Town sewer departments and their contractors still send people into manholes to clear silt, where gas and lack of air kill. They need a manhole cleaning robot: a wheeled machine that two people push over an open manhole, with a working unit that goes down in the worker's place. The crew stays at a console on the street.

The working unit must pass the cover opening, hold steady in the shaft below, gather silt from around it and bring it up. It must show the crew what it does and warn of methane, carbon monoxide, hydrogen sulphide and ammonia. If power fails, the crew must still be able to get it out. The machine works outdoors in drizzle; the lower unit works in sewage.

Buyers order from a municipal equipment catalogue. Their trucks already carry a 230 V generator and a compressor. The maker is a small tube and sheet-metal shop. It has no moulding tools and cannot lay up carbon fibre.

| Need | Target or limit |
|---|---|
| Volume | 150 a year |
| Length, height | at most 1.6 m, 2.0 m |
| Width, wheels turned any way | at most 1.2 m |
| Mass, without generator and compressor | at most 80 kg |
| Cover opening | 450 mm clear |
| Shaft in which it works steadily | 600 to 900 mm |
| Depth below street | 7 m |
| Lifting capacity | 125 kg |
| Silt per lift | 25 kg, at least 10 litres |
| Reach from the shaft's axis | 550 mm, with 2 kg at the tip |
| Hand load on a push handle | 250 N downward |
| Supplies on site | 230 V, 16 A, at most 850 W; air at 7 bar |
| Protection | IP22 on the street, IP68 below |

## Design

## What the shaft and the street ask for

Three cases size the machine:

- **Lifting:** 125 kg is 1,230 N on the rope.
- **Pushing:** 250 N acts at the end of a handle.
- **Working below:** the unit must be slimmer than 450 mm, yet press on walls up to 900 mm apart.

The 80 kg limit pulls against all three.

## Getting silt up and holding on

| Choice | Taken | Rejected, and why |
|---|---|---|
| Raising silt | Two-jaw grab on a rope | Suction: a full vacuum lifts water 10.3 m, but silt at 1.7 kg/l only 10.3 / 1.7 = 6 m |
| Holding in the shaft | Four legs that swing out | Radial cylinders: from radius 218 to 450 needs 232 mm of stroke, more than the radius they must fit in |
| Moving the limbs | Air cylinders | Sealed gearmotors: 2.2 kg each against 0.63 kg, so seven add 11 kg |
| Storing the hose | Coil on top of the diving unit | Drum on the stand: needs a rotary joint for twenty air lines and two cables |

The rope carries the weight, so the legs only steady the unit. An arm with a shovel rakes silt towards the grab. Arm and grab hang from one beam, so one slewing joint turns both.

## A stand around a hanging unit

The diving unit parks inside the stand, which fixes the height: 130 mm ground clearance, 986 mm of unit, 374 mm of coil, and 188 mm of hoist and cage. That makes 1,678 mm. Console and cabinet stand at one end, mains gear at the other.

The rope hangs 28 mm off the frame's middle, so one 25 x 1.2 cage tube takes 0.595 x 1,230 = 732 N. Without its struts it sees 732 x 535 / 4 = 98 N m, or 98,000 / 510 = 192 MPa.

A handle loaded at its tip puts 250 x 0.27 = 67.5 N m into the 20 x 1.2 brow bar. Taken on one side, that is 67,500 / 314 = 215 MPa. S235 would leave almost nothing, so all frame tube is S355.

## Force at each joint

A 32 mm cylinder at 7 bar pushes 563 N. Ratings use the shortest lever and allow 10% for seal friction.

| Joint | Needs | Has, rated |
|---|---|---|
| Hoist drum | 1,230 x 0.032 = 39 N m, perhaps 46 on the outermost layer of rope | 40 N m, 60 peak |
| Slew | 20 N x 0.66 m = 13 N m | 18 N m |
| Shoulder | 11 N m for the tip load, about 14 for a 4 kg arm | 27 N m |
| Reach, 25 mm cylinder | 6 kg straight up, 59 N | 260 N |
| Wrist, two 20 mm cylinders | 20 x 0.145 = 3 N m | 10 N m |
| Each jaw | 125 N x 0.098 m = 12 N m | 28 N m |
| Each leg | wall grip, below | 26 N m |

Grip is weakest in a 600 mm shaft, where each roller presses with about 102 N. To resist 18 N m of slewing, the rubber needs a friction coefficient of 18 / (4 x 102 x 0.30) = 0.15. Slime makes that a matter for testing.

The slew stem runs in two 6005 bearings, 28 mm apart. The loaded arm tips it with about 32 N m, or 1.1 kN on each. A lip seal sits below them.

## Pieces for 150 machines a year

Nothing here justifies a mould. Profiles are cut from flat stock, and precise holes are reamed or bored afterwards.

| Family | Material | Process and what it asks |
|---|---|---|
| Frame tubes | S355 | Sawn, bent, notched; 3 mm lands on round tubes' notches, 5 mm on box tubes' |
| Gussets, tabs, caster plates | S235 | Laser cut, welded |
| Console, cabinet, covers, hull | 5052-H32, mostly 1 to 1.5 mm | Laser cut, folded; pressed-in nuts |
| Body and leg plates | Phenolic laminate, 10 and 5 mm | Routed; no threads in the laminate |
| Beam, lugs, slew housing | 6061-T6 | Laser cut, milled or turned |
| Axles, stem | 304 stainless | Turned |
| Grab, shovel | 304 stainless | Laser cut, folded; grab shells welded |
| Pivot bushes, eye spacers | Acetal | Turned; bored 0.2 mm over the axle, as it swells when wet |

Hoist, casters, cylinders, valves, cameras, screens, gas detector and couplings are bought.

## Air, cables and a way home

The eight valves stay in the cabinet, out of the water. Twenty 4 mm lines and two cables run down a 52 mm conduit. Twelve lines and one cable cross the slewing joint in a loose wrap of one and a half turns, which allows half a turn each way.

Check valves on the cylinders hold the limbs if a line fails. The stop button cuts off the hoist, stepper and air. After a power cut, a key selector turns the beam to a safe quarter and folds the limbs on air left in the compressor's receiver. The hoist is then wound by a hexagon on its motor while a lever holds the brake off.

To save power, the computer slews only while the hoist stands still, and forbids hoisting until the beam has stopped. The recovery key bypasses this lock, so the crew must then let the beam stop before it hoists.

## Putting it together and getting back in

1. Weld and coat the frame; fit casters, roof and hoist.
2. Fit the cabinet, mains gear and console.
3. Build the body around the slew drive, then add beam, legs, arm and grab.
4. Plug in the air lines through a 58 x 278 mm hatch and close it.
5. Hang the unit, wind on the umbilical and latch the side bands.

Once the hose clamp above it is opened, the umbilical's plug comes off the hull with two screws.

## Verdict against the brief

| Target | Verdict |
|---|---|
| 150 a year | Not shown: no piece needs a mould, but the shop's hours for 150 / 50 = 3 machines a week have to be worked out |
| Length, height | Met: 1.44 of 1.6 m with the lid shut, 1.75 of 2.0 m over the lamp |
| Width | Met: 2 x (355 + 70 + 100) = 1,050 of 1,200 mm, casters swung out |
| 80 kg | **Missed:** about 92 kg, to be weighed; hoist and casters alone are 19 kg. Question to the buyer: will 92 kg on wheels do, plus what explosion protection and a guide funnel add? |
| 450 mm opening | Met: 437 mm over the coil's bands |
| 600 to 900 mm shafts | 900 mm met: the legs span 967. 600 mm not shown: the arm is freed from 597 mm, and the stroke sensors' error has to be set against those 3 mm; grip to be tested |
| 7 m depth | Rope met: 7.87 m; hose pay-out to be tested |
| 125 kg lift | Not shown: the drum needs 39 of its 40 N m at a winding radius of 32 mm, but 8 m of rope lies in three layers. If 32 mm is the innermost, the outermost needs about 1,230 x 0.037 = 46 N m, so the hoist must have a thinner core or more torque; hoist and structure to be proof-loaded. Even the whole machine with 25 kg of silt is 117 kg |
| 25 kg, 10 litres | 10 litres met: filled level, the jaws hold about 14.9. 25 kg not shown: at 1.7 kg/l it takes 25 / 1.7 = 14.7 litres, which leaves 1% for thinner silt or a poor fill. Shallower heels would leave about 13, or 13 x 1.7 = 22 kg. The deep ones cost no height or ground clearance, but in a 600 mm shaft they meet the wall when the jaws are about 36° open, instead of 44°; how full they come up must be tested, and the jaws enlarged if they fall short |
| 550 mm reach, 2 kg | Reach met: 658 mm. Load to be tested: it takes 25 of the shoulder's 27 N m, and the arm's mass is an estimate; a heavier one needs a larger cylinder |
| 250 N on a handle | Met: 215 MPa against 355 |
| 850 W | To be tested at full load. All the ratings add up to 500 + 200 + 150 = 850 W, before the supplies' own losses, so slew and hoist are locked against each other: 500 + 150 = 650 W, plus losses and holding current. The hoist motor's 3 A could mean up to 230 x 3 = 690 W, and 690 + 150 = 840 W would leave only 10 W for those; a motor that draws less must then be chosen |
| 7 bar air | Met: the cylinders are rated for it |
| IP22, IP68 | To be tested; submerged electrical units are bought as IP68 |
| Gas warning, view from three diving cameras, recovery | Provided; to be tested. The recovery key works only for the standby supply's ten minutes; a way out after that has to be worked out |

These weak spots all stay open and must be cured:

- The coil has only 6 mm a side in a 450 mm opening, so the crew must guide it in. That can crush fingers: a sheet-metal funnel on the rim, low enough to pass under the jaws, must guide it instead. How it sits fast on the rim without narrowing the 450 mm has to be worked out. It helps only on the way down; whether the rising coil finds the opening with no hand near it must be tested.
- Slew and arm are freed once the legs pass 17°, and a 600 mm shaft gives barely more. A tighter shaft leaves the arm locked. Slimmer or lower ram guards must let the legs free it sooner.
- At full reach the shovel is about 240 mm above the grab's lip, and at 550 mm about 45 mm. To get down to the lip there, the reach cylinder needs some 30 mm more stroke; how that fits has to be worked out.
- The machine detects methane and then cuts the search lights and the slew drive, but it has no explosion-proof rating. Everything electrical that dives must get one, at a cost in mass and money; whether the hoist above the opening needs it too has to be worked out.

Not yet in the model, and holding up release: explosion protection, the funnel, a hoist sure to lift 125 kg on its outermost layer of rope, a way out after the standby supply's ten minutes, and the changes to ram guards and reach.

design.py (build123d, millimetres) builds the pieces and their assembly, and ends with product, the parts list, where each made piece names the folder of its shop programs. Its other words: bodies: what moves as one, the first standing still; joins: how the copies of a body hold; joints: a tree, each at 0 in the pose drawn; loops: pins that close a linkage; couples: gears, screws, belts and cables; cables: drawn only; order: each copy with the way it comes from, and how far; show: about six seconds of the product at work; digs: goes into the ground; carries: the load of its use; yearly: how many are made in a year; spec: the ratings, loads, sizes and flows of such a product; drives: what moves each axis; tools: tool points with their payload. Part 1 of 6:

FILE: design.py
"""Manhole cleaning robot: a wheeled stand with hoist and console, and a pneumatic diving unit with four legs, an arm and a grab."""
import math
from contextlib import contextmanager
from dataclasses import dataclass, replace

from build123d import *


X, Y, Z = Vector(1, 0, 0), Vector(0, 1, 0), Vector(0, 0, 1)
BASE = (Align.CENTER, Align.CENTER, Align.MIN)
TOP = (Align.CENTER, Align.CENTER, Align.MAX)
BOTH = (-1, 1)
CLEAR = {3: 3.4, 4: 4.5, 5: 5.5, 6: 6.6, 8: 9, 10: 11}
PITCH = {3: 0.5, 4: 0.7, 5: 0.8, 6: 1, 8: 1.25, 10: 1.5}
CLINCH_HOLE = {4: 5.4, 5: 6.4, 6: 8.7}
WASHER = {5: (5.3, 15, 1.2), 6: (6.4, 12, 1.6), 8: (8.4, 16, 1.6)}
LARGE_WASHER = (6.4, 18, 1.6)
INSERT = (4, 8, 1, 5.6)  # thread, flange, its thickness, body


def sin(degrees):
    return math.sin(math.radians(degrees))


def cos(degrees):
    return math.cos(math.radians(degrees))


def tan(degrees):
    return math.tan(math.radians(degrees))


def at(point, normal=Z, x=None):
    """A place with its z along the normal: the seat of a screw head, the mouth of a hole."""
    return Plane(Vector(point), x_dir=x, z_dir=normal).location


def grid(xs, ys, z=0):
    return [Pos(x, y, z) for x in xs for y in ys]


def square(x, y, z=0):
    return grid((-x, x), (-y, y), z)


def ring(diameter, z=0, start=0, count=4):
    return [Rot(0, 0, start + 360 * k / count) * Pos(diameter / 2, 0, z) for k in range(count)]


def behind(places, depth=0):
    """The same holes, seen from the far face."""
    return [p * Pos(0, 0, -depth) * Rot(180, 0, 0) for p in places]


def raised(places, height):
    return [p * Pos(0, 0, height) for p in places]


def within(frame, places):
    return [frame * p for p in places]


@dataclass(frozen=True)
class Tube:
    """A member of the frame: its centre line from corner to corner, its section, and how its ends meet the others."""
    path: tuple
    d: float
    wall: float = 1.2
    bend: float = 0
    width: float = 0  # a box section, d deep along "deep"
    deep: Vector = None
    start: tuple = ()  # (axis, diameter) of each round tube that this end is notched to
    end: tuple = ()
    cuts: tuple = (None, None)  # normals of the faces that mitred ends meet
    holes: tuple = ()  # (point, axis, diameter), through both walls

    @property
    def plane(self):
        a, b, *rest = self.path
        way = (b - a).normalized()
        side = rest[0] - b if rest else self.deep
        return Plane(a, x_dir=None if side is None else side - way * side.dot(way), z_dir=way)

    @property
    def place(self):
        return self.plane.location

    def way(self, leg):
        return (self.path[leg + 1] - self.path[leg]).normalized()

    def point(self, leg, z):
        return self.path[leg] + self.way(leg) * ((z - self.path[leg].Z) / self.way(leg).Z)

    def local(self, vector):
        return Vector(*(vector.dot(axis) for axis in (self.plane.x_dir, self.plane.y_dir, self.plane.z_dir)))

    def corners(self):
        """The centre line from the piece's origin; a notched end stops short, so that its horns keep a land."""
        points = [self.local(p - self.path[0]) for p in self.path]
        land = HORN_LAND_BOX if self.width else HORN_LAND
        points[0] += Z * land * bool(self.start)
        points[-1] -= (points[-1] - points[-2]).normalized() * land * bool(self.end)
        return points

    def drillings(self):
        """Notches and holes from the piece's origin: centre, axis, diameter and half the length."""
        out = []
        for point, way, mates in ((self.path[0], self.way(0), self.start), (self.path[-1], self.way(len(self.path) - 2), self.end)):
            for axis, d, *shift in mates:
                slant = max(axis.normalized().cross(way).length, 0.25)
                out.append((point + (shift[0] if shift else Vector()), axis, d, (self.d + d) / 2 / slant + 5))
        out += [(point, axis, d, self.d / 2 + 2) for point, axis, d in self.holes]
        return [(self.local(p - self.path[0]), self.local(axis.normalized()), d, half) for p, axis, d, half in out]

    def mirrored(self):
        def over(v):
            return Vector(v.X, -v.Y, v.Z)
        return replace(self, path=tuple(map(over, self.path)), start=tuple((over(a), d) for a, d in self.start), end=tuple((over(a), d) for a, d in self.end))


# ---- Stand: frame. x runs from the console to the wedge.
ROUND, LIGHT, THIN, FOOT_TUBE = 25, 20, 16, 32
SQUARE, DEEP, BOX_RADIUS = 25, 50, 2
LIGHT_WALL, HANDLE_WALL = 1, 2
HORN_LAND, HORN_LAND_BOX = 3, 5  # the notcher leaves no knife edge
INSIDE = 255
SIDE, OUTSIDE = INSIDE + SQUARE / 2, INSIDE + SQUARE
FRONT_X, NOSE_X, REAR_POST_X, WEDGE_POST_X = -555, 611, -295, 200
WHEEL, WHEEL_WIDTH, TRAIL, CASTER_HEIGHT, CASTER_Y = 200, 48, 70, 240, 355
CASTER_PLATE, CASTER_HOLES = (135, 110, 3), square(105 / 2, 80 / 2)
CASTER_WINDOWS, CASTER_WINDOW = grid((-41, 41), (0,)), (32, 46)
CASTER_TURNS = (-80, -88, 215, 200)
ARCH_Z, ARCH_TOP, ARCH_KNEE, ARCH_BEND, FOOT_Y = 411, 296, 318, 56, 405
FOOT_Z = CASTER_HEIGHT + CASTER_PLATE[2] + FOOT_TUBE / 2
HAIRPIN_BEND, CONSOLE_LEAN, WEDGE_LEAN = 58, 17, 7
ARCH_X = (FRONT_X + HAIRPIN_BEND, NOSE_X - HAIRPIN_BEND)
ARCH_SHOULDER = ARCH_TOP - ARCH_BEND * math.tan(math.atan2(ARCH_Z - FOOT_Z, ARCH_KNEE - ARCH_TOP) / 2)
ARCH_ANKLE = ARCH_KNEE + ARCH_TOP - ARCH_SHOULDER
SADDLE_RISE, SADDLE_WALL, PROP_ANGLE = (FOOT_TUBE + ROUND) / 2, 2, 35  # notched collars under each hairpin and under each foot's bend
SADDLE_LEAN = math.degrees(math.asin((SIDE - ARCH_SHOULDER) / (ARCH_BEND + SADDLE_RISE)))
HAIRPIN_Z = ARCH_Z - ARCH_BEND + (ARCH_BEND + SADDLE_RISE) * cos(SADDLE_LEAN)
SILL_Z, HEAD_Z, DESK_Z, DESK_SLOPE = 633, 988, 1155, 34
DECK_Z, WEDGE_TOP_Z, POST_FOOT_Z = 980, 1165, 922
CAGE_Z, CAGE_X, CROSS_X, EYE_X = 1665, 202, 147, 122
PEG_Z, PEG_TIP, GRIP_LENGTH, GRIP_D = 555, 407, 110, 30
CAP = (52, 25, 4)  # caps on the posts, which lead the round tubes' bending into their walls
TAB_WIDTH, TAB_REACH, TAB_T, TAB_SCREW, TAB_HOLE = 18, 13, 5, 5, 6.6  # tabs for the covers, whose wide holes take up the frame's scatter
SIGN_Z, SIGN_SIZE, SIGN_T, SIGN_ROD = 627, (390, 96), 1, 10
ROPE_X = -28  # the coil hangs between cabinet and wedge with room to turn
HOIST_AXIS, DRUM_RADIUS, DRUM_WIDTH, ROPE_D, ROPE_GUIDE_Z, HOIST_DROP = Vector(ROPE_X, 32, 1572), 32, 40, 3, 1520, 8000
HOIST_BOLT_X, HOIST_BOLT_Y = 70, 40
CRUSH_SLEEVE = Tube((Z * -SQUARE / 2, Z * SQUARE / 2), 12, 1.5, deep=X)  # welded in and dressed flush where a bolt passes through a tube


def side(x, z):
    return Vector(x, -SIDE, z)


def hairpin(x, way, lean):
    """The corner at which the two legs of a hairpin would meet, and the direction of its inner leg."""
    return side(x, HAIRPIN_Z + HAIRPIN_BEND - HAIRPIN_BEND / tan(lean / 2)), Vector(way * sin(lean), 0, cos(lean))


def cross(x, z, half=INSIDE):
    return Vector(x, -half, z), Vector(x, half, z)


def box_tube(a, b, d, deep, wall=LIGHT_WALL, **ends):
    return Tube((a, b), d, wall, width=SQUARE, deep=deep, **ends)


ARCH = Tube(tuple(Vector(0, y, z) for y, z in ((-FOOT_Y, FOOT_Z), (-ARCH_KNEE, FOOT_Z), (-ARCH_TOP, ARCH_Z), (ARCH_TOP, ARCH_Z), (ARCH_KNEE, FOOT_Z), (FOOT_Y, FOOT_Z))), FOOT_TUBE, 1.5, ARCH_BEND)
SADDLE_WAY = Vector(0, -sin(SADDLE_LEAN), cos(SADDLE_LEAN))
SADDLE = Tube((side(0, HAIRPIN_Z) - SADDLE_WAY * SADDLE_RISE, side(0, HAIRPIN_Z)), ROUND, SADDLE_WALL, deep=X, start=((SADDLE_WAY.cross(X), FOOT_TUBE),), end=((X, ROUND),))
PROP_SEAT = Vector(0, -ARCH_ANKLE, FOOT_Z + ARCH_BEND) + Vector(0, sin(PROP_ANGLE), -cos(PROP_ANGLE)) * (ARCH_BEND + FOOT_TUBE / 2)
FOOT_PROP = Tube((Vector(0, PROP_SEAT.Y, FOOT_Z - FOOT_TUBE / 2), PROP_SEAT + Z * FOOT_TUBE / 2 / cos(PROP_ANGLE)), ROUND, SADDLE_WALL, deep=X, end=((Vector(0, cos(PROP_ANGLE), sin(PROP_ANGLE)), FOOT_TUBE),))
CONSOLE_CORNER, CONSOLE_WAY = hairpin(FRONT_X, 1, CONSOLE_LEAN)
CONSOLE_LEG_TOP = CONSOLE_CORNER + CONSOLE_WAY * ((REAR_POST_X - 8 - FRONT_X) / CONSOLE_WAY.X)
CONSOLE_LEG = Tube((side(FRONT_X, SILL_Z - SQUARE), CONSOLE_CORNER, CONSOLE_LEG_TOP), ROUND, bend=HAIRPIN_BEND)
WEDGE_CORNER, WEDGE_WAY = hairpin(NOSE_X, -1, WEDGE_LEAN)
WEDGE_KNEE = WEDGE_CORNER + WEDGE_WAY * ((DECK_Z - DEEP - 60 - WEDGE_CORNER.Z) / WEDGE_WAY.Z)
FRONT_TUBE_Z = DECK_Z - ROUND / 2
WEDGE_LEG = Tube((side(NOSE_X, FRONT_TUBE_Z), WEDGE_CORNER, WEDGE_KNEE, WEDGE_KNEE + Z * 60), ROUND, bend=HAIRPIN_BEND, start=((Y, ROUND),))  # the knee squares its end to the rail
CAGE_LEAN, HOOP_FOOT_Z, APEX_Z = 9.4, 1163, 1360
APEX, NOSE = side(CAGE_X + (CAGE_Z - APEX_Z) * tan(CAGE_LEAN), APEX_Z), side(643, 1070)
HOOP = Tube((side(-CAGE_X - (CAGE_Z - HOOP_FOOT_Z) * tan(CAGE_LEAN), HOOP_FOOT_Z), side(-CAGE_X, CAGE_Z), side(CAGE_X, CAGE_Z), APEX, NOSE, side(NOSE_X, FRONT_TUBE_Z)), ROUND, bend=50, end=((Y, ROUND),),
            holes=tuple((side(s * EYE_X, CAGE_Z), Z, CRUSH_SLEEVE.d) for s in BOTH))


def on_post(point, normal):
    """Where a slanted face through the point meets the rear post's axis."""
    return side(REAR_POST_X, point.Z - (REAR_POST_X - point.X) * normal.X / normal.Z)


REAR_POST = box_tube(on_post(CONSOLE_LEG_TOP + CONSOLE_WAY * CAP[2], CONSOLE_WAY), on_post(HOOP.path[0] - HOOP.way(0) * CAP[2], HOOP.way(0)), DEEP, X, 1.5, cuts=(CONSOLE_WAY, HOOP.way(0)))
DESK_UP = Vector(-sin(DESK_SLOPE), 0, cos(DESK_SLOPE))
DESK_REAR, DESK_FRONT = REAR_POST_X - DEEP / 2, FRONT_X + SQUARE / 2


def desk(x, below=0):
    """The height of the slope that the console stands on."""
    return DESK_Z + (x - DESK_REAR) * tan(DESK_SLOPE) - below / cos(DESK_SLOPE)


HANDLE_ROOTS = [Vector(x, -INSIDE, desk(x, 18)) for x in (-415, -528)]  # each handle goes through both walls of its rail
DESK_RAIL = box_tube(side(DESK_FRONT, desk(DESK_FRONT, DEEP / 2)), side(DESK_REAR, desk(DESK_REAR, DEEP / 2)), DEEP, DESK_UP, cuts=(X, X), holes=tuple((side(p.X, p.Z), Y, LIGHT) for p in HANDLE_ROOTS))
FRONT_POST = box_tube(side(FRONT_X, SILL_Z), side(FRONT_X, desk(FRONT_X)), SQUARE, X, cuts=(None, DESK_UP))
SILL_CAP = 3  # the outer walls of post and leg bear on it
SILL = box_tube(*cross(FRONT_X, SILL_Z - SQUARE / 2, OUTSIDE - SILL_CAP), SQUARE, X)
GUSSET, GUSSET_T = (80, 52), 2
CROSS_RAIL = box_tube(*cross(0, 0), SQUARE, X)
BACK_RAIL = (-297.5, 1147.5)
CROSS_RAILS = ((FRONT_X, HEAD_Z - SQUARE / 2), BACK_RAIL, (WEDGE_POST_X + SQUARE / 2, DECK_Z - SQUARE / 2), (WEDGE_POST_X + SQUARE / 2, WEDGE_TOP_Z - SQUARE / 2 - 2))  # rails behind the covers
LOW_RAIL = Tube((side(FRONT_X, 565), CONSOLE_LEG.point(1, 860)), LIGHT, LIGHT_WALL, deep=Y, start=((Z, ROUND),), end=((CONSOLE_WAY, ROUND),))
WEDGE_POST = box_tube(side(WEDGE_POST_X, POST_FOOT_Z), side(WEDGE_POST_X, WEDGE_TOP_Z - 2), DEEP, X)
DECK_RAIL = box_tube(side(WEDGE_POST_X + DEEP / 2, DECK_Z - DEEP / 2), side(NOSE_X, DECK_Z - DEEP / 2), DEEP, Z, end=((Z, ROUND), (Y, ROUND, Z * (DEEP - ROUND) / 2)))
FRONT_TUBE = Tube(cross(NOSE_X, FRONT_TUBE_Z, OUTSIDE + 3), ROUND, LIGHT_WALL)
SIGN_BAR = Tube((Z * -INSIDE, Z * INSIDE), SIGN_ROD, LIGHT_WALL, deep=X)
APRON_HEIGHT, APRON_T = 28, 1
DIAGONAL = Tube((HOOP.point(2, 1390), side(REAR_POST_X + DEEP / 2, 985)), LIGHT, LIGHT_WALL, deep=Z, start=((HOOP.way(2), ROUND),), cuts=(None, X))
KNEE_BRACE = Tube((Vector(BACK_RAIL[0] + SQUARE / 2, -145, BACK_RAIL[1] + 4), DIAGONAL.point(0, 1135)), THIN, LIGHT_WALL, deep=Z, end=((DIAGONAL.way(0), LIGHT),), cuts=(X, None))
SKID, SKID_WIDTH, SKID_T = ((WEDGE_POST_X + 26, 900), (WEDGE_POST_X, DECK_Z - SQUARE - 5), (WEDGE_POST_X, WEDGE_TOP_Z - 5)), 30, 2  # it leads the rising coil past the wedge's rails
CAGE_TUBE = Tube(cross(0, CAGE_Z, SIDE), ROUND, deep=X, start=((X, ROUND),), end=((X, ROUND),))
STRUT = Tube((HOOP.point(2, 1555), Vector(CROSS_X, -55, CAGE_Z)), THIN, LIGHT_WALL, start=((HOOP.way(2), ROUND),), end=((Y, ROUND),))
HOIST_BEAM = box_tube(Vector(-CROSS_X, 0, CAGE_Z), Vector(CROSS_X, 0, CAGE_Z), SQUARE, Z, 1.2, start=((Y, ROUND),), end=((Y, ROUND),), holes=tuple((Vector(ROPE_X + s * HOIST_BOLT_X, 0, CAGE_Z), Z, CRUSH_SLEEVE.d) for s in BOTH))
GUARD_Y, GUARD_Z = 130, 1442
HOIST_GUARD = Tube((Vector(0, -GUARD_Y, CAGE_Z), *cross(0, GUARD_Z, GUARD_Y), Vector(0, GUARD_Y, CAGE_Z)), THIN, bend=32, start=((Y, ROUND),), end=((Y, ROUND),))
GUARD_RUNG = Tube(cross(0, 1500, GUARD_Y), THIN, LIGHT_WALL, deep=X, start=((Z, THIN),), end=((Z, THIN),))
BROW_X, BROW_Z, BROW_Y, BULL_Y = 662, 1142, 168, 138
BROW_FOOT = NOSE - HOOP.way(3) * 48
BROW = Tube((BROW_FOOT, *cross(BROW_X, BROW_Z, BROW_Y), BROW_FOOT + Y * 2 * SIDE), LIGHT, bend=40, start=((HOOP.way(3), ROUND),), end=((HOOP.way(3), ROUND),))
BULL_BAR = Tube((Vector(BROW_X, 0, BROW_Z), Vector(716, 0, 1082), Vector(NOSE_X, 0, FRONT_TUBE_Z)), LIGHT, bend=40, start=((Y, LIGHT),), end=((Y, ROUND),))
BONNET_RAIL = Tube((APEX + HOOP.way(3) * 24, Vector(BROW_X, -BULL_Y, BROW_Z)), LIGHT, start=((HOOP.way(3), ROUND),), end=((Y, LIGHT),))
HANDLEBAR = Tube((Vector(BROW_X, -108, BROW_Z), Vector(672, -108, 1194), Vector(734, -378, 1168)), LIGHT, HANDLE_WALL, bend=36, start=((Y, LIGHT),))
PEG = Tube((side(0, PEG_Z), Vector(0, -PEG_TIP, PEG_Z)), LIGHT, deep=X, start=((Z, ROUND),))
HANDLE_OUT, HANDLE_UP = Y * -(SQUARE + 46), DESK_UP * 102
DESK_HANDLE = Tube((HANDLE_ROOTS[0], HANDLE_ROOTS[0] + HANDLE_OUT, HANDLE_ROOTS[0] + HANDLE_OUT + HANDLE_UP, HANDLE_ROOTS[1] + HANDLE_OUT + HANDLE_UP, HANDLE_ROOTS[1] + HANDLE_OUT, HANDLE_ROOTS[1]), LIGHT, bend=36)
HOSE_HOOK = Tube((HOOP.point(0, 1432), Vector(-440, -395, 1432), Vector(-500, -395, 1520), Vector(-480, -320, 1532)), LIGHT, 1.5, bend=40, start=((HOOP.way(0), ROUND),))
RAIL_LOOP = Tube(tuple(Vector(x, -OUTSIDE - y, DECK_Z - DEEP / 2) for x, y in ((300, 0), (300, 34), (384, 34), (384, 0))), 8, LIGHT_WALL, bend=16)  # for lashing it to the truck


def tab(point, normal, root):
    """A tab whose face lies at the point, welded on by the edge that the root points to."""
    return at(point, normal, root)


# ---- Stand: sheet metal. Profiles are (x, z) corners of the outer face.
PANEL_T, SKIN, SHELF, PLATE = 1, 1.2, 1.5, 2  # sheet gauges
BODY_Y = OUTSIDE - 2
PANEL = ((-318, 1113), (-550, 957), (-550, 590), (-318, 885))
PANEL_TABS = [(side(x, desk(x, DEEP)) - DESK_UP * TAB_REACH, DESK_UP) for x in (-400, -500)] + [(side(DESK_FRONT + TAB_REACH, 740), -X)]
DOOR_X, DOOR_Z, DOOR_WIDTH = FRONT_X - SQUARE / 2, (SILL_Z - 5, HEAD_Z - SQUARE + 5), 500
DOOR = at((DOOR_X, 0, 800), -X, -Y)
DOOR_TABS = [tab((DOOR_X, s * 228, z), -X, root) for z, root in ((SILL_Z + TAB_REACH, -Z), (HEAD_Z - SQUARE - TAB_REACH, Z)) for s in BOTH]
CABINET_X, CABINET_Y = BACK_RAIL[0] + SQUARE / 2 + PANEL_T, INSIDE - 1
CABINET = ((DOOR_X + TAB_T + 1, SILL_Z), (-392, SILL_Z), (CABINET_X, 930), (CABINET_X, BACK_RAIL[1] - 9))  # back and floor
CABINET_BACK_TABS = [tab((CABINET_X - PANEL_T, s * 100, BACK_RAIL[1] - SQUARE / 2 - TAB_REACH), X, Z) for s in BOTH]
CABINET_FLOOR_TABS = [tab((DESK_FRONT + TAB_REACH, s * 150, SILL_Z), Z, -X) for s in BOTH]
CHASSIS = at((-425, 0, 800), -X, -Y)  # the plate that carries the controls
CHASSIS_HEIGHT, CHASSIS_FLANGE = 270, 30
GLAND_HOLE = 16.2
GLAND_YS = (130, 160, 190, 220)
CABINET_GLANDS = [at((CABINET_X, y, 1000), X) for y in GLAND_YS]
CABINET_KNEE = Vector(CABINET[2][0], 0, CABINET[2][1])
CABINET_DOWN = (Vector(CABINET[1][0], 0, CABINET[1][1]) - CABINET_KNEE).normalized()
CLIP_SEATS, CLIP_RISE = [at(CABINET_KNEE + CABINET_DOWN * 105 + Y * y, CABINET_DOWN.cross(Y), Y) for y in range(198, -199, -132)], 15
RISER_CLIPS = [at((CABINET_X, 88, z), X, Z) for z in (1026, 1076)]  # for the monitor's cable
CABINET_VENTS = (((-530, 670), (-470, 746), (-470, 975), (-530, 935)), ((-410, 820), (-335, 915), (-335, 1066), (-410, 1016)))  # behind the slotted panels
CHASSIS_BOLTS = [(-443, 770), (-443, 910)]
CONSOLE_BACK, CONSOLE_TOP, CONSOLE_SLOPE, CONSOLE_NOSE = -300, Vector(-352, 0, 1372), 42, 20
SLOPE = at(CONSOLE_TOP, (-sin(CONSOLE_SLOPE), 0, cos(CONSOLE_SLOPE)), (-cos(CONSOLE_SLOPE), 0, -sin(CONSOLE_SLOPE)))  # x down the slope, y to the operator's right
CONSOLE_TIP = (SLOPE * Pos(442, 0, 0)).position
CONSOLE = ((CONSOLE_BACK, 1169), (CONSOLE_BACK, CONSOLE_TOP.Z), (CONSOLE_TOP.X, CONSOLE_TOP.Z), (CONSOLE_TIP.X, CONSOLE_TIP.Z), (-580, HEAD_Z), (-516, HEAD_Z))
CONSOLE_HEM = 7  # the back reaches down between the rear posts
CONSOLE_FLOOR_TABS = [tab((DESK_FRONT + TAB_REACH, s * 150, HEAD_Z), Z, -X) for s in BOTH]
CONSOLE_BACK_TABS = [tab((CONSOLE_BACK, s * 100, BACK_RAIL[1] + SQUARE / 2 + TAB_REACH), -X, -Z) for s in BOTH]
UMBILICAL_PORT, UMBILICAL_GLAND, ELBOW_RISE, PLUG_FACE, SOCKET_BACK = at((CONSOLE_BACK, -180, 1240), X), 63, 70, 34, 30
SOCKET_FACE, CONTACT_DEPTH = 24, 2  # the cables' pins go so far into a coupling's socket
ELBOW = at(UMBILICAL_PORT.position, X, Z)
CONSOLE_GLANDS = [at((CONSOLE_BACK, y, 1330), X) for y in (100, 200, -232)]
PENDANT = at((-470, -BODY_Y, 1195), -Y, (cos(CONSOLE_SLOPE), 0, sin(CONSOLE_SLOPE)))  # x up the slope, y out of it
PENDANT_SIZE, PENDANT_KEYS, HOLSTER_BACK, HOLSTER_SCREWS = (170, 56, 44), (112, 144), 8, grid((20, 70), (0,))
FACIA_MIDDLE, FACIA_SIZE, FACIA_LAP, FACIA_T = 248, (304, 516), 20, SHELF
FACIA_ROWS = [[(size - FACIA_LAP) * (k / bays - 0.5) for k in range(bays + 1)] for size, bays in zip(FACIA_SIZE, (3, 5))]
FACIA_SCREWS = within(Pos(FACIA_MIDDLE, 0), grid(FACIA_ROWS[0], FACIA_ROWS[1][::5]) + grid(FACIA_ROWS[0][::3], FACIA_ROWS[1][1:-1]))  # along all four edges
GASKET, GASKET_GAP, GASKET_SPACER = (10, 3), 2, (4.3, 8)  # foam round the wedge's hatch and under the facia's lap
FACIA = SLOPE * Pos(0, 0, GASKET_GAP)
SCREEN_AT, SCREEN_SIZE, SCREEN_BACK, SCREEN_SCREWS = Pos(218, -50, FACIA_T), (176, 262), (140, 232), square(80, 110)  # 10.1 inch
PANEL_HOLE = 22.3  # for 22 mm panel switches
BUTTON_PITCH, BUTTON_ROW = 40, 350
STOP_AT, RESET_AT = (145, -212), (BUTTON_ROW, 205)
RECOVERY_AT, RECOVERY_BACK = (215, -212), 60
BUTTONS = {"Green button": [(BUTTON_ROW, -205), (285, -212)],
           "Red button": [(BUTTON_ROW, -45 + k * BUTTON_PITCH) for k in range(3)],
           "Orange button": [(BUTTON_ROW, y) for y in (-150, -110, 90, 130)] + [(145 + k * 50, 125) for k in range(4)] + [(s, 205) for s in (145, 185, 290)]}
SWITCHES = {"Stop button": [STOP_AT], "Blue button": [RESET_AT], "Recovery valve": [RECOVERY_AT], **BUTTONS}
ALL_BUTTONS = sum(BUTTONS.values(), [])
LOOMS = {"row": sorted((b for b in ALL_BUTTONS if b[0] == BUTTON_ROW or b[1] < 0), key=lambda b: b[1]),  # each has a plug on the valve board, and each button an input
         **{plug: sorted(b for b in ALL_BUTTONS if b[1] == column) for plug, column in (("inner column", 125), ("outer column", 205))}}
LID_RISE, LID_DEPTH, LID_SHUT = 100, 60, 122
LID_PIVOT = (SLOPE * Pos(68, 0, LID_DEPTH)).position
LID = at(LID_PIVOT, (-sin(LID_RISE), 0, cos(LID_RISE)), (cos(LID_RISE), 0, sin(LID_RISE)))  # x up the lid, z out of its open side
LID_Y = BODY_Y - 0.5
LID_SHAPE = ((15, LID_DEPTH), (-28, -13), (325, -13), (340, 5), (340, LID_DEPTH))
LID_STAY_AT, CONSOLE_STAY_AT, STAY_PIN, STAY_HUB, STAY_STROKE = (42, 20), (-545, 1150), 8, 16, 80
LID_DOUBLER, STAY_DOUBLER = ((-20, -9), (51, -9), (51, 50), (14, 50)), 44  # they spread the pins' loads in the thin walls
LID_HANDLE_SCREWS = [at((LID_SHAPE[-1][0], s * 40, 36), X) for s in BOTH]
LID_GLAND = at((10, 100, LID_SHAPE[1][1]), -Z)
HINGE_BOLTS, HINGE_T = ((-392, 1292), (-348, 1332)), 3
BEZEL_Z, BEZEL_SPAN = 23, (52, 332)
BEZEL_SCREWS = [(x, BEZEL_Z + 15) for x in (90, 300)]
MONITOR_AT, MONITOR_SIZE, MONITOR_VIEW, MONITOR_SCREWS = Pos(192, 20, BEZEL_Z), (200, 326, 22), (166, 294), square(92, 155)  # 13.3 inch
WEDGE_X = WEDGE_POST_X + DEEP / 2
WEDGE = ((WEDGE_X, DECK_Z), (WEDGE_X, WEDGE_TOP_Z), (546, 1117), (597, 1072), (597, DECK_Z))
WEDGE_SLOPE = (WEDGE[2][0] - WEDGE[1][0], 0, WEDGE[2][1] - WEDGE[1][1])
WEDGE_TOP = at((WEDGE_X, 0, WEDGE_TOP_Z), Vector(WEDGE_SLOPE).cross(Y), WEDGE_SLOPE)  # x down the top
HATCH_GAP = 2.2  # what the cover leaves of the hatch's foam
WEDGE_COVER = WEDGE_TOP * Pos(0, 0, HATCH_GAP + PANEL_T)
COVER_GAP = 2 * WASHER[6][2]  # its skirts pass the posts as it slides off
COVER_EAR, COVER_SKIRT, COVER_LENGTH, WEDGE_HATCH = 22, 26, 322, (264, 490)
WEDGE_SCREWS = ((574, 1066), (262, 1147))
WEDGE_TABS = [tab((WEDGE_X, s * 170, z), X, root) for z, root in ((DECK_Z + TAB_REACH, -Z), (WEDGE_TOP_Z - 2 - SQUARE - TAB_REACH, Z)) for s in BOTH]
FLOOR = Pos(412, 0, DECK_Z - TAB_T - SHELF)  # floor of the wedge
WEDGE_GLANDS = [at((WEDGE_X, y, 1050), -X) for y in GLAND_YS]
FLOOR_SIZE, EARTH_AT, EARTH_STUD = (366, 2 * INSIDE - 4), Pos(140, 90, 0), 12
BAFFLE_HEIGHT, BAFFLE_X, BAFFLE_SPANS = 62, 170, (316, 450)  # its edges are turned up behind the slots, against spray
WEDGE_EARTH, COVER_EARTH = at((WEDGE_X, 40, 1110), X), Pos(250, 90, 0) * Rot(180, 0, 0)
FRAME_EARTH = tab((575, SIDE, DECK_Z - DEEP - TAB_REACH), -Y, Z)
FLOOR_TABS = [tab((x, s * (INSIDE - TAB_REACH), DECK_Z - TAB_T), -Z, Y * s) for x in (241, 583) for s in BOTH]
BAND_ENDS, BAND_Z, BAND_HEIGHT, BAND_BOW, BAND_T = (REAR_POST_X + DEEP / 2, WEDGE_POST_X - DEEP / 2), 950, 58, 36, 5  # the bands tie the two ends of the frame
BAND_MIDDLE, BAND_HALF = sum(BAND_ENDS) / 2, (BAND_ENDS[1] - BAND_ENDS[0]) / 2
BAND_PINS, BAND_SHOULDER, PIN_THREAD = grid((TAB_REACH - BAND_HALF, BAND_HALF - TAB_REACH), (0,)), 10, 6  # it drops over a pin at each end
LATCHES, LATCH_SCREWS = [p * Pos(0, 0, BAND_T) * Rot(0, 0, turn) for p, turn in zip(BAND_PINS, (0, 180))], grid((17, 30), (0,))
LOOP_WIRE, LOOP_PIVOT = 4, (40, 3)
BONNET_WAY = Vector(BONNET_RAIL.way(0).X, 0, BONNET_RAIL.way(0).Z).normalized()
BONNET_UP = Vector(-BONNET_WAY.Z, 0, BONNET_WAY.X)
BONNET = at(BONNET_RAIL.path[0] + Y * SIDE + BONNET_UP * LIGHT / 2, BONNET_UP, BONNET_WAY)
BONNET_SPAN, BONNET_TAPER = (70, 405), BONNET_RAIL.way(0).Y / BONNET_RAIL.way(0).dot(BONNET_WAY)
BONNET_INSET = TAB_REACH + math.sqrt((LIGHT / 2) ** 2 - (LIGHT / 2 - TAB_T) ** 2)
BONNET_TABS = [Pos(x, s * (SIDE - x * BONNET_TAPER), 0) * Rot(0, 0, s * (90 - math.degrees(math.atan(BONNET_TAPER)))) * Pos(-BONNET_INSET, 0, 0) for x in (150, 370) for s in BOTH]
ROOF = Pos(0, 0, CAGE_Z + ROUND / 2)
ROOF_X, ROOF_Y, ROOF_SKIRT = CROSS_X + 15, 245, 18
HOSE_CREST, HOSE_BEND, SADDLE_ARC, SADDLE_LUG = Pos(-202, -14, 1600), 156, (-25, 70), (24, 30)  # the umbilical is clamped on a saddle, and hangs over it when it is paid out
HOSE_HANGER_T, HOSE_HANGER_WIDTH, SADDLE_BOLTS = 5, 44, [at((SADDLE_LUG[0], s * 14, 40), -X) for s in BOTH]
TIE = (1.2, 4.8)
ROOF_CABLE, ROOF_CABLE_TIES = 9, ((1410, 1495), (1580, 1608))  # heights on the far hoop and on its strut
HOIST_BOLTS = within(Pos(HOIST_AXIS.X, HOIST_AXIS.Y, 0), square(HOIST_BOLT_X, HOIST_BOLT_Y))
LAMP_AT, LAMP_HEAD = Pos(118, 150, SKIN), Pos(110, 0, 24) * Rot(0, 118, 0)
FLOODS = [Pos(s * 40, s * 190, 0) * Rot(0, 0, 90 * s) for s in BOTH]
ENTRY_CAMERA_AT = Pos(70, -120, 0)


@dataclass(frozen=True)
class Unit:
    """A bought box that is screwed on by four M4 from behind."""
    size: tuple
    place: Location

    @property
    def feet(self):
        return square(self.size[0] / 2 - 8, self.size[1] / 2 - 8)


# Controls in the cabinet and mains gear in the wedge
VALVES, VALVE_STATIONS = Unit((176, 104, 30), Pos(144, -70, 0)), [19 * (k - 3.5) for k in range(8)]
VALVE_INLET, STOP_VALVE_PORT, STOP_VALVE_PLUG = at((-VALVES.size[0] / 2, 0, 16), -X, Z), at((28, 0, 47), X), at((50, 0, 21), X)
DRIVER = Unit((118, 76, 34), Pos(160, 78, 0))
COMPUTER = Unit((110, 100, 38), Pos(-165, 68, 0))
QUAD = Unit((104, 64, 26), Pos(0, 84, 0))
FUSES = Unit((90, 56, 24), Pos(-45, 8, 0))
UPS = Unit((84, 52, 44), Pos(52, 14, 0))
BOARD_AT, BOARD_SIZE, BOARD_HOLES, STANDOFF, STANDOFF_HOLE = Pos(-120, -76, 0), (190, 90, 1.6), square(90, 40) + grid((-47, 26.5), (-15.5,)) + [Pos(-12, 20)], 10, 4.2
BOARD_PLUGS = {"supply": (-88, 27), "stop": (-88, 16), "reset": (-88, 5), "head": (-88, -10), "driver": (-16, 37), "key": (-49, 37), "stop valve": (88, -22), "pendant": (-70, -37), "hoist": (-49, -37), "valves B": (-6, -37),
               "valves A": (54, -37), "computer": (24, 26), "row": (39, 38), "inner column": (16, 38), "outer column": (1, 38)}
SUPPLY_48 = Unit((215, 115, 30), Pos(-55, -160, SHELF))
SUPPLY_12 = Unit((129, 97, 30), Pos(-98, -30, SHELF))
INLET_BOX = Unit((100, 90, 160), Pos(100, 170, 0) * Rot(180, 0, 0))
REGULATOR = Unit((56, 50, 116), Pos(95, 20, 0) * Rot(180, 0, 0))
AIR_INLET, AIR_PORT, AIR_PITCH = at((0, REGULATOR.size[1] / 2, 36), Y, -X), 13.2, 1.337  # G1/4
RAIL_AT, RAIL_SIZE = Pos(-75, 130, SHELF), (35, 170, 7.5)  # DIN rail TS35
RAIL_SCREWS = grid((0,), (-77, 77))
RAIL_GEAR = {"Mains terminals": (-50, 36), "Contactor": (-10, 36), "Hoist relay": (40, 54)}  # place along the rail, width

# ---- Diving unit. Each limb is drawn in its own upright plane, as (radius, z).
YAW = -8
DIVER = Pos(ROPE_X, 0, 0) * Rot(0, 0, YAW)
LEGS = [DIVER * Rot(0, 0, 45 + 90 * k) for k in range(4)]
ARM = DIVER * Rot(0, 0, -90)
JAWS = [DIVER, DIVER * Rot(0, 0, 180)]
LAMINATE, FLOOR_Z, CROWN_Z, TRAY_Z, TRAY_T = 10, 586, 958, 1110, 6
KEEL_TOP = FLOOR_Z + LAMINATE
ON_KEEL = Pos(0, 0, -KEEL_TOP)
POST_FLATS, POST_AT, POST_THREAD, STUD_LENGTH = 13, 45, 18, 40  # hexagon posts inside the hull
POSTS = square(POST_AT, POST_AT)
HULL_FLAT, HULL_DIAGONAL = 65, POST_AT * math.sqrt(2) + POST_FLATS / 2 + SKIN
HULL_SCREW_Z, HULL_WAY_Z, HULL_PORT_Z, HULL_PORT_Y = (690, 890), 690, (742, 758, 774), 24
HULL_SCREWS = [Rot(0, 0, turn) * at((HULL_DIAGONAL, 0, z), X) for turn in (45, 135) for z in HULL_SCREW_Z]
HULL_PORTS, GROMMET = [at((s * HULL_FLAT, HULL_PORT_Y, z), X * s) for s in BOTH for z in HULL_PORT_Z], (4, 8, 12)  # for the legs' air lines and sensors
HULL_WAY = (58, 30)
HATCH, HATCH_SIZE, HATCH_COVER, HATCH_SCREWS = at((0, HULL_FLAT, 763), Y, X), (58, 278), (68, 314), square(18, 149)  # in the front half, between two legs
DRAINS, DRAIN = [Rot(0, 0, turn) * Pos(53, 0) for turn in (0, 180, 270)], 16  # in the keel
COUPLING, COUPLING_FLANGE, COUPLING_BACK, COUPLING_SCREWS = at((0, HULL_FLAT, 860), Y, -X), (68, 48, 8), (48, 40, 5), square(29.5, 14)  # y is up
COUPLING_PITCH, PLUG_NOSE, JACK_SCREWS = 7, (44, 36, 4), grid((-28.5, 28.5), (0,))
HOOD_WALL, CONTACTS = 2, (10, 13)  # each cable's contacts lie above the air lines
CROWN_EAR, KEEL_EAR, CROWN_WAY = ((92, 50), (86, 30), (104, 24)), ((72, 24), (108, 18)), 62  # half of each leg's ear, as (radius, y)
GAP, PIN, PLAY, PIN_FIT = 64, 10, 0.1, 0.05  # between the plates of a limb; its axles; their clearance where they run, and in the plates
BUSH_PRESS, BUSH_PLAY = 0.09, 0.2  # an acetal bush closes by its press, and swells when wet
AXLE_SCREW, WRIST_SCREW, AXLE_THREAD, AXLE_CHAMFER, END_PLAY = 6, 5, 13.5, 0.4, 0.3
SHORT_THREAD, LONG_THREAD = 11.5, 13.5
CLIP, CLIP_GROOVE = (8, 16, 1), 1.05  # DIN 6799: groove, outside, thickness
HIP, LEG_PIN, ROLLER_AT, LEG_ANCHOR = (90, 935), (135, 885), (155, 588), (98, 640)
LEG_T, LEG_SPREAD, ROLLER_D, HUB_WIDTH = 5, 70, 90, 36
LEG_CLEAR, LEG_IN_STAND = 17, 45  # the ram guards pass under the legs, in a shaft of 600; the most that the stand has room for
LEG_COVER_R = 180
LEG_COVER = ((102, 912, 3), (160, 909, 6), (174, 900), (181, 900), (181, 668), (168, 668), (137, 616, 3))
COVER_SCREWS = ((111, 902), (126, 778), (143, 648))
LEG_WINDOW = ((127, 858), (158, 858), (159, 676), (146, 676))  # under the cover
LUG_RADIUS, LUG_HEIGHT, LUG_BORE, LUG_SCREWS = 14, CROWN_Z - HIP[1], 14, grid((0,), (-10, 10))
DOWEL, DOWEL_DEPTH, DOWEL_HOLE, LUG_DOWELS = (4, 12), 6, 8, grid((-9, 9), (0,))
FORK_RADIUS, FORK_HEIGHT, FORK_WIDTH, EYE_WIDTH, FORK_SCREWS = 11, LEG_ANCHOR[1] - FLOOR_Z - LAMINATE, 32, 16, grid((0,), (-9, 9))
FORK_SLOT = (EYE_WIDTH + 0.4, 14)
HOSE_D, HOSE_BORE, HOSE_Y, HOSE_END_Z = 52, 44, 94, 885
RIB_PITCH, RIB_DEPTH, HOSE_BAND = 10, 2.5, (0.6, 10)
BUNDLE, CORES, CORE_OFFSET = 22, {-90: 7, 90: 8}, 16  # in the conduit: twenty air lines in a sheath, and a cable on each side of them
SEAL_LENGTH = 30
# The coil, by turns. The first two and the last lie inside the stack and make up the length for the full drop
COIL_RADII = ((-2, 137), (-0.4, 137), (-0.1, 190), (1, 191), (2, 192), (3, 190), (4, 192), (4.7, 191), (5, 137), (5.4, 137), (5.8, 130))
COIL_HEIGHTS = ((-2, 54), (-1.2, 54), (-0.92, 0), (-0.15, 0), (4.85, 271), (5, 265), (5.3, 265), (5.55, 272), (5.8, 322))
COIL_START, COIL_TURNS, TRAY_R = 135, (-1.75, 5.75), 196
ROPE_PIN, ROPE_PIN_RISE = 9, 30
BAND_TURNS = [7 * k / 16 for k in range(1, 11)]
CAMERA_D, CAMERA_BODY, CAMERA_LENGTH, CAMERA_TILT = 40, 48, 50, 25
CAMERA_AT = Pos(114, 0, 78) * Rot(0, -CAMERA_TILT, 0)
CAMERA_LEAD = Pos(-12, 0, 0)
CAMERA_TURNS, MOUNT_SCREWS = (0, 180, 270), grid((73,), (-14, 14))
MOUNT_FOOT, MOUNT_VISOR, MOUNT_WIDTH = (62, 86), (28, 30), 48
CLAMP_SCREWS, CLAMP_FOOT = grid((-17, 17), (52,)), 8
CLAMP_LUG = 16
CLAMP_BOLTS = [at((-CLAMP_LUG / 2, HOSE_Y + 37, z), -X) for z in (13, 31)]
HEAD_BOX = Unit((72, 72, 112), Pos(0, 0, CROWN_Z + LAMINATE))
HEAD_SOCKETS, HEAD_SOCKET = ring(48, count=6), 20  # six M8 round the umbilical's M12; they stand 10 out of the crown, over the hatch
# Slew drive
BEARING = (25, 47, 12)  # 6005
BEARING_Z, SEAL_Z, SEAL, CIRCLIP = (584, 612), 573, (32, 42, 7), (49.5, 1.75)
SEAL_STOP, SEAL_MOUTH, SEAL_CONE = 36, (2.5, 15), (29.2, 20)  # DIN 3760: bore of the lip that it is pressed against; length and angle of the seat's lead-in; tip and angle of the stem's
HOUSING_D, HOUSING_SPIGOT, HOUSING_Z, HOUSING_PCD, HOUSING_BELL, HOUSING_WAIST = 84, 58, (571, 660), 72, 62, (68, 16)
STEM_TOP, STEM_FLANGE, STEM_PILOT, STEM_SCREWS, LOCKNUT = 652, (62, 8), 24, square(17, 17), (39, 10.5, 1.5)
STEM_NECK, STEM_SOCKET, SOCKET_PLAY, STEM_BORE, NUT_LIFT = 22, 26, 0.04, (18, 80), 4
HOUSING_SCREWS, HOUSING_THREAD = behind(ring(HOUSING_PCD, start=45)) + ring(HOUSING_PCD, HOUSING_Z[1] - KEEL_TOP), 12.5
MOTOR_PLATE_T, GEARBOX_PILOT, GEARBOX_PCD, DRIVE_SHAFT, KEY = 5, 40, 52, (14, 32), (5, 16)
KEYWAY = (9.4, 19)
MOTOR_GLANDS, MOTOR_HEIGHT = (Pos(-8, -10), Pos(14, -4)), 190  # for the motor and for its encoder
MOTOR_TOP = DIVER * Pos(0, 0, HOUSING_Z[1] + MOTOR_PLATE_T + MOTOR_HEIGHT)
LINE_D, LANES, FEED_LANE, WRAP_TURNS = 4, (43, 47, 51, 55), 38, 1.5  # the arm's lines lie three deep in a loose wrap round the stem
LINE_CLAMP, LINE_WINDOW, LINE_RISE, LINE_CLAMP_AT, LINE_CLAMP_SCREWS = (29, 12, 25), (23, 13), 16, Pos(46.5, 0), grid((1.5, 10.5), (0,))
# Beam, arm and shovel
BEAM_Z, BEAM_T = 514, 8
BEAM_TOP = BEAM_Z + BEAM_T
SHOULDER, SHOULDER_LEVER, SHOULDER_ANCHOR, SHOULDER_SWING = (120, BEAM_TOP + LUG_HEIGHT), (84, 488), (-163, BEAM_Z - FORK_HEIGHT), 70
BEAM_DOWELS, DOWEL_SLOT = within(Pos(SHOULDER[0], 0, BEAM_T), LUG_DOWELS), (5, DOWEL[0] + PIN_FIT)  # the inner dowel places the shoulder lug; the outer one, in a slot, clocks it
ARM_R, ARM_T, REACH = 150, 3, 150
GUIDE_Z, GUIDE_HEIGHT, GUIDE_SPAN, GUIDE_ROD, GUIDE_PITCH, GUIDE_LENGTH = 332, 60, (126, 168), 10, 24, 212  # slide inside the arm cover
GUIDE_SCREWS = [(135, GUIDE_Z + z) for z in (12, 48)]
GUIDES, GUIDE_BUSH, GUIDE_SOCKET = grid((0,), (-GUIDE_PITCH, GUIDE_PITCH)), (12, 20), (10.05, 16)
REACH_BARREL, REACH_NOSE, REACH_THREAD, REACH_LENGTH = 28, 14, (22, 1.5), 200
WRIST_TOP, WRIST_WIDTH, WRIST_PIN, WRIST_BORE = GUIDE_Z - 4, GAP + 2, 8, 12
WRIST_FORK = (36, 298)  # width and root of the gap between the block's two ears
WRIST, WRIST_LEVER, WRIST_ANCHOR, WRIST_SWING = (140, 275), (185, 275), (178, 518), (-50, 40)
WRIST_CYLINDER_Y, SHOVEL_GAP = 56, 126
ARM_COVER_R, ARM_COVER_Z, ARM_COVER_SCREWS = (152, 193), (313, 533), ((166, 320), (180, 320))
SHOVEL = at((198, 0, 258), (cos(24), 0, -sin(24)), (-sin(24), 0, -cos(24)))  # x down its back, z outward
SHOVEL_LENGTH, BLADE_SPAN, BLADE_BOLTS = 105, (62, 140), grid((74, 96), (-32, 32))
SEARCH_LIGHTS, LIGHT_SCREWS = [Pos(-100, s * 44, BEAM_T) for s in BOTH], grid((0,), (-10, 10))
BEAM_BOX, BEAM_SOCKETS, BEAM_SOCKET_Y, BEAM_SOCKET = Unit((48, 44, 18), Pos(-116, 0, BEAM_T)), (-16, 0, 16), 12, (8, 6)  # M8, for angled plugs whose nuts are 10 across
LINE_CLIPS, LINE_CLIP = [Pos(60, s * 75) * Rot(180, 0, 90 * s) for s in BOTH], (12, 17)  # under the beam: bore and its height
# Grab
JAW_PIVOT, JAW_PIN, JAW_ANCHOR, JAW_OPEN = (98, 430), (154, 370), (150, 696), 58  # shut is the end of each cylinder's stroke; the rod eyes are set so that the lips meet in the middle
JAW_Y, JAW_SEAM, JAW_T, JAW_LIP = 101, 0.5, 1.5, 20
JAW = ((122, 455), (146, 270), (150, 190), (112, 137), (JAW_SEAM, 134))  # the deep heel makes room for 25 kg of silt
JAW_FACET, JAW_MOUTH = 20, (JAW_SEAM, 416)  # each side wall is creased, and leans in to the back
CREASE_TOP, CREASE_FOOT = Vector(68, 450), Vector(JAW[2]) * 0.6 + Vector(JAW[3]) * 0.4
JAW_BACK = at((JAW[0][0], 0, JAW[0][1]), (JAW[0][1] - JAW[1][1], 0, JAW[1][0] - JAW[0][0]), (JAW[1][0] - JAW[0][0], 0, JAW[1][1] - JAW[0][1]))  # x down the back, z outward
CLEVIS = JAW_BACK * Rot(180, 0, 0)
LIP_WAY = Vector(JAW[3][0] - JAW[4][0], 0, JAW[3][1] - JAW[4][1])
LIP = at((JAW[4][0], 0, JAW[4][1]), LIP_WAY.cross(Y), LIP_WAY) * Pos(JAW_LIP / 2 + 1, 0, JAW_T)  # a strip inside each lip
JAW_BOLTS = grid((62, 116), (0,))

JAW_GAP, CLEVIS_GAP, HANGER_T, HANGER_BUSH = 100, 44, 3, (12, 4, 18, 1)  # hinges inside the grab
HANGER_HALF = JAW_GAP / 2 - HANGER_BUSH[3] - 0.6
HANGER_SCREWS = grid((62,), (-28, 28))
GUARD_R, GUARD_SPAN = (136, 192), (490, 708)
BLOCK_R, BLOCK_SIZE, BLOCK_SCREWS, BLOCK_BOLTS = 121, (20, GAP, 56), square(5, 10), [(0, z) for z in (8, 28, 48)]
BLOCK_HOLE_AT, BLOCK_HOLE = at((BLOCK_SIZE[0] / 2, 0, 35), X), 30  # to lighten it


@dataclass(frozen=True)
class Ram:
    """A round double-acting air cylinder with an eye at each end."""
    bore: float
    stroke: float
    outside: float
    rod: float
    pin: float
    eye: float
    shut: float  # from pin to pin


BIG_RAM, SMALL_RAM = Ram(32, 80, 36, 12, PIN, EYE_WIDTH, 246), Ram(20, 65, 22, 8, WRIST_PIN, 12, 213)
CHECK_SPAN, CHECK_SOCKETS, SOCKET_RISE, SOCKET_LENGTH = (18, 58), (-9, 0, 9), 8.5, 8  # each has a check valve block with sockets for air, sensor and air
NEEDLES, NEEDLE = (-8, 8), (7, 5)  # in that block, between each chamber and its check valve: they meter the air out
REACH_CHECK_SPAN, REACH_SLOT, NOSE_NUT, NOSE_RECESS = (125, 160), 20, (30, 6.5), (32, 7)
PORT, PORT_PITCH, PORT_DEPTH, BANJO = 9.7, 0.907, 7, (14, 10)  # G1/8
REACH_PORTS = [at((0, REACH_BARREL / 2 + 0.5, 9), Y), Pos(0, 0, REACH_LENGTH)]  # on a boss at the front, and in the rear face
REACH_VALVE = ARM * Pos(ARM_R, 0, GUIDE_Z + REACH_NOSE) * Rot(0, 0, 90)
AXLES = {"Axle": GAP + 2 * LEG_T, "Arm axle": GAP + 2 * ARM_T, "Guard axle": GAP + 2 * PLATE, "Clevis axle": CLEVIS_GAP + 2 * PLATE, "Jaw axle": JAW_GAP + 2 * PLATE,
         "Wrist axle": SHOVEL_GAP + 2 * PLATE, "Anchor axle": SHOVEL_GAP}
AIR_BAR, SEAL_EFFICIENCY, EYE_BUSH = 7, 0.9, 1


# ---- Sketches and features that many pieces use
def outline(points, radius=0, plane=Plane.XY):
    """A polygon with rounded corners; a third number is that corner's own radius."""
    with BuildSketch(plane) as sketch:
        with BuildLine():
            Polyline(*[p[:2] for p in points], close=True)
        make_face()
        for p in points:
            if r := p[2] if len(p) > 2 else radius:
                fillet(sketch.vertices().sort_by_distance((p[0], p[1], 0))[0], r)
    return sketch.sketch


def shifted(points, distance):
    """A chain of corners, moved to its left."""
    points = [Vector(*p[:2]) for p in points]
    normals = [Z.cross(b - a).normalized() for a, b in zip(points, points[1:])]
    return [tuple(p + (m + n) * (distance / (1 + m.dot(n))))[:2] for p, m, n in zip(points, normals[:1] + normals, normals + normals[-1:])]


def bend_radii(points, t, radii):
    """The radius at each corner of a folded strip, on its given face and on the other."""
    given, other = [0], [0]
    for k, (a, b, c) in enumerate(zip(points, points[1:], points[2:]), 1):
        r = (radii or {}).get(k, inner_radius(t))
        left = (b[0] - a[0]) * (c[1] - b[1]) > (b[1] - a[1]) * (c[0] - b[0])
        given.append(r + t * left)
        other.append(r + t * (not left))
    return given + [0], other + [0]


def inner_radius(t):
    return 1.5 if t <= 1.5 else t if t < 3 else 4


def folded(points, t, plane=Plane.XZ, radii=None):
    """The section of a folded sheet whose metal lies to the left of the corners."""
    given, other = bend_radii(points, t, radii)
    return outline([(*p, r) for p, r in zip(points, given)] + [(*p, r) for p, r in zip(shifted(points, t), other)][::-1], plane=plane)


def rim(points, t, radii=None):
    """The corners of an end wall that closes a folded sheet."""
    return [(*p, r) for p, r in zip(points, bend_radii(points, t, radii)[0])]


def channel(half, depth, t, plane):
    """A U section with its back's outer face on x = 0 and its legs toward -x."""
    return folded(((-depth, -half), (0, -half), (0, half), (-depth, half)), t, plane)


def holes(places, d, depth=None):
    """Holes into the faces at these places; without a depth, through a sheet."""
    with Locations(*(raised(places, 4) if depth is None else places)):
        Cylinder(d / 2, depth or 8, align=TOP, mode=Mode.SUBTRACT)


def cross_holes(points, d, length=300):
    """Holes along y through a whole limb."""
    with Locations(*[(x, 0, z) for x, z in points]):
        Cylinder(d / 2, length, rotation=(90, 0, 0), mode=Mode.SUBTRACT)


def slots(places, length, width, angle=0, depth=4):
    with BuildSketch(*places) as sketch:
        SlotOverall(length, width, rotation=angle)
    extrude(sketch.sketch, amount=depth, both=True, mode=Mode.SUBTRACT)


def window(place, size, radius, depth=4):
    with BuildSketch(place) as sketch:
        RectangleRounded(*size, radius)
    extrude(sketch.sketch, amount=depth, both=True, mode=Mode.SUBTRACT)


def slab(size, radius, z=0, mode=Mode.ADD):
    with BuildSketch(Plane.XY.offset(z)) as sketch:
        RectangleRounded(*size[:2], radius)
    extrude(sketch.sketch, amount=size[2], mode=mode)


def scroll(points, width):
    """A narrow cut along these corners, through both walls of a channel."""
    extrude(outline(shifted(points, width / 2) + shifted(points, -width / 2)[::-1], 0.4 * width, Plane.XZ), amount=300, both=True, mode=Mode.SUBTRACT)


def flat(points):
    return [Pos(*p) for p in points]


def less(points, origin):
    return [(p[0] - origin[0], p[1] - origin[1], *p[2:]) for p in points]


def trim(points, radius=2):
    """Cuts the walls of a channel to their outline, seen along y."""
    extrude(outline(points, radius, Plane.XZ), amount=300, both=True, mode=Mode.INTERSECT)


def turned(points):
    """A round piece from the (radius, z) corners of its half section."""
    with BuildPart() as piece:
        revolve(outline(points, plane=Plane.XZ), Axis.Z)
    return piece.part


def member(tube):
    """A sawn or bent tube with its mitres, notches and holes."""
    corners = tube.corners()
    stock = [tube.d * (cut is not None) for cut in tube.cuts]
    with BuildPart() as piece:
        with BuildLine() as line:
            if tube.bend:
                FilletPolyline(*corners, radius=tube.bend)
            else:
                Line(corners[0] - Z * stock[0], corners[1] + Z * stock[1])
        with BuildSketch(Plane.XY.offset(corners[0].Z - stock[0])):
            if tube.width:
                RectangleRounded(tube.d, tube.width, BOX_RADIUS)
                RectangleRounded(tube.d - 2 * tube.wall, tube.width - 2 * tube.wall, BOX_RADIUS - tube.wall, mode=Mode.SUBTRACT)
            else:
                Circle(tube.d / 2)
                Circle(tube.d / 2 - tube.wall, mode=Mode.SUBTRACT)
        sweep(path=line.line)
        for cut, corner, keep in zip(tube.cuts, (corners[0], corners[-1]), (Keep.TOP, Keep.BOTTOM)):
            if cut is not None:
                normal = tube.local(cut)
                split(bisect_by=Plane(corner, z_dir=normal * math.copysign(1, normal.Z)), keep=keep)
        for centre, axis, d, half in tube.drillings():
            with Locations(at(centre, axis) * Rot(0, 0, 37)):
                Cylinder(d / 2 + 0.01, 2 * half, mode=Mode.SUBTRACT)
    return piece.part


def tap_drill_depth(depth, pitch):
    return depth + 2 * pitch


def tapped(places, d, depth, pitch=None):
    """Blind tapped holes: the thread, and the tap drill's hole below it."""
    pitch = pitch or PITCH[d]
    holes(places, d, depth)
    holes(places, d - pitch, tap_drill_depth(depth, pitch))


def flanks(points, half):
    """The places on both sides of a limb at these (radius, z)."""
    return [at((x, s * half, z), Y * s) for s in BOTH for x, z in points]


def in_frame(frame, point):
    """A (radius, z) point as the (x, z) of a slanted frame."""
    p = (frame.inverse() * Pos(point[0], 0, point[1])).position
    return p.X, p.Z


def plate(points, t, radius=2):
    extrude(outline(points, radius), amount=t)


def onto_plate(places, frame):
    """Places of the stand, as seen from a flat piece that lies in the frame."""
    return [Pos(*tuple((frame.inverse() * p).position)[:2], 0) for p in places]


def upright(y):
    """Where a flat piece drawn in (x, z) stands, with its underside at y and its thickness toward -y."""
    return Pos(0, y, 0) * Rot(90, 0, 0)


def pair(inner, t):
    return [upright(-inner), upright(inner + t)]


# ---- Frame
def make_foot_arch():
    return member(ARCH)


def make_saddle():
    return member(SADDLE)


def make_foot_prop():
    return member(FOOT_PROP)


def make_console_leg():
    return member(CONSOLE_LEG)


def make_wedge_leg():
    return member(WEDGE_LEG)


def make_side_hoop():
    return member(HOOP)


def make_rear_post():
    return member(REAR_POST)


def make_desk_rail():
    return member(DESK_RAIL)


def make_front_post():
    return member(FRONT_POST)


def make_sill():
    return member(SILL)


def make_cross_rail():
    return member(CROSS_RAIL)


def make_low_rail():
    return member(LOW_RAIL)


def make_wedge_post():
    return member(WEDGE_POST)


def make_deck_rail():
    return member(DECK_RAIL)


def make_front_tube():
    return member(FRONT_TUBE)


def make_diagonal():
    return member(DIAGONAL)


def make_right_knee_brace():
    return member(KNEE_BRACE)


def make_left_knee_brace():
    return member(KNEE_BRACE.mirrored())


def make_cage_tube():
    return member(CAGE_TUBE)


def make_right_strut():
    return member(STRUT)


def make_left_strut():
    return member(STRUT.mirrored())


def make_hoist_beam():
    return member(HOIST_BEAM)


def make_hoist_guard():
    return member(HOIST_GUARD)


def make_guard_rung():
    return member(GUARD_RUNG)


def make_brow_bar():
    return member(BROW)


def make_bull_bar():
    return member(BULL_BAR)


def make_right_bonnet_rail():
    return member(BONNET_RAIL)


def make_left_bonnet_rail():
    return member(BONNET_RAIL.mirrored())


def make_right_handlebar():
    return member(HANDLEBAR)


def make_left_handlebar():
    return member(HANDLEBAR.mirrored())


def make_lifting_peg():
    return member(PEG)


def make_desk_handle():
    return member(DESK_HANDLE)


def make_hose_hook():
    return member(HOSE_HOOK)


def make_rail_loop():
    return member(RAIL_LOOP)


def make_crush_sleeve():
    return member(CRUSH_SLEEVE)


def make_sign_rod():
    return member(SIGN_BAR)


def make_sign():
    with BuildPart() as sign:
        Box(*SIGN_SIZE, SIGN_T, align=BASE)
    return sign.part


def make_apron():
    with BuildPart() as apron:
        Box(2 * INSIDE, APRON_HEIGHT, APRON_T, align=BASE)
    return apron.part


def make_gusset():
    with BuildPart() as gusset:
        width, height = GUSSET
        plate([(6, 0), (width, 0), (width, 4), (4, height), (0, height), (0, 6)], GUSSET_T, 0)
    return gusset.part


def make_skid():
    with BuildPart() as skid:
        extrude(folded(SKID, SKID_T), amount=SKID_WIDTH / 2, both=True)
    return skid.part


def make_post_cap(size=CAP):
    with BuildPart() as cap:
        with BuildSketch():
            RectangleRounded(*size[:2], BOX_RADIUS)
        extrude(amount=size[2])
    return cap.part


def make_sill_cap():
    return make_post_cap((SQUARE, SQUARE, SILL_CAP))


def make_caster_plate():
    with BuildPart() as foot:
        with BuildSketch():
            RectangleRounded(*CASTER_PLATE[:2], 10)
        extrude(amount=CASTER_PLATE[2])
        holes(CASTER_HOLES, CLEAR[10])
        for place in CASTER_WINDOWS:
            window(place, CASTER_WINDOW, 8)
    return foot.part


def make_tab(hole=TAB_SCREW):
    with BuildPart() as lug:
        half = TAB_WIDTH / 2
        extrude(outline([(TAB_REACH, -half), (TAB_REACH, half), (-half, half, 8), (-half, -half, 8)]), amount=-TAB_T)
        holes([Pos()], hole, TAB_T)
    return lug.part


def make_plain_tab():
    return make_tab(TAB_HOLE)


def make_pin_tab():
    return make_tab(PIN_THREAD)


# ---- Stand: sheet metal
def make_side_panel():
    with BuildPart() as panel:
        plate(PANEL, PANEL_T, 4)
        holes(flat((p.X, p.Z) for p, _ in PANEL_TABS), TAB_HOLE)
        slots(grid((-336, -356), [1062 - 38 * k for k in range(5)]), 26, 6, 90)
        (x0, z0), (x1, z1) = PANEL[3], PANEL[2]
        slots(flat((x, z0 + (x - x0) * (z1 - z0) / (x1 - x0) + 40) for x in range(-372, -540, -12)), 34, 5, 90)
    return panel.part
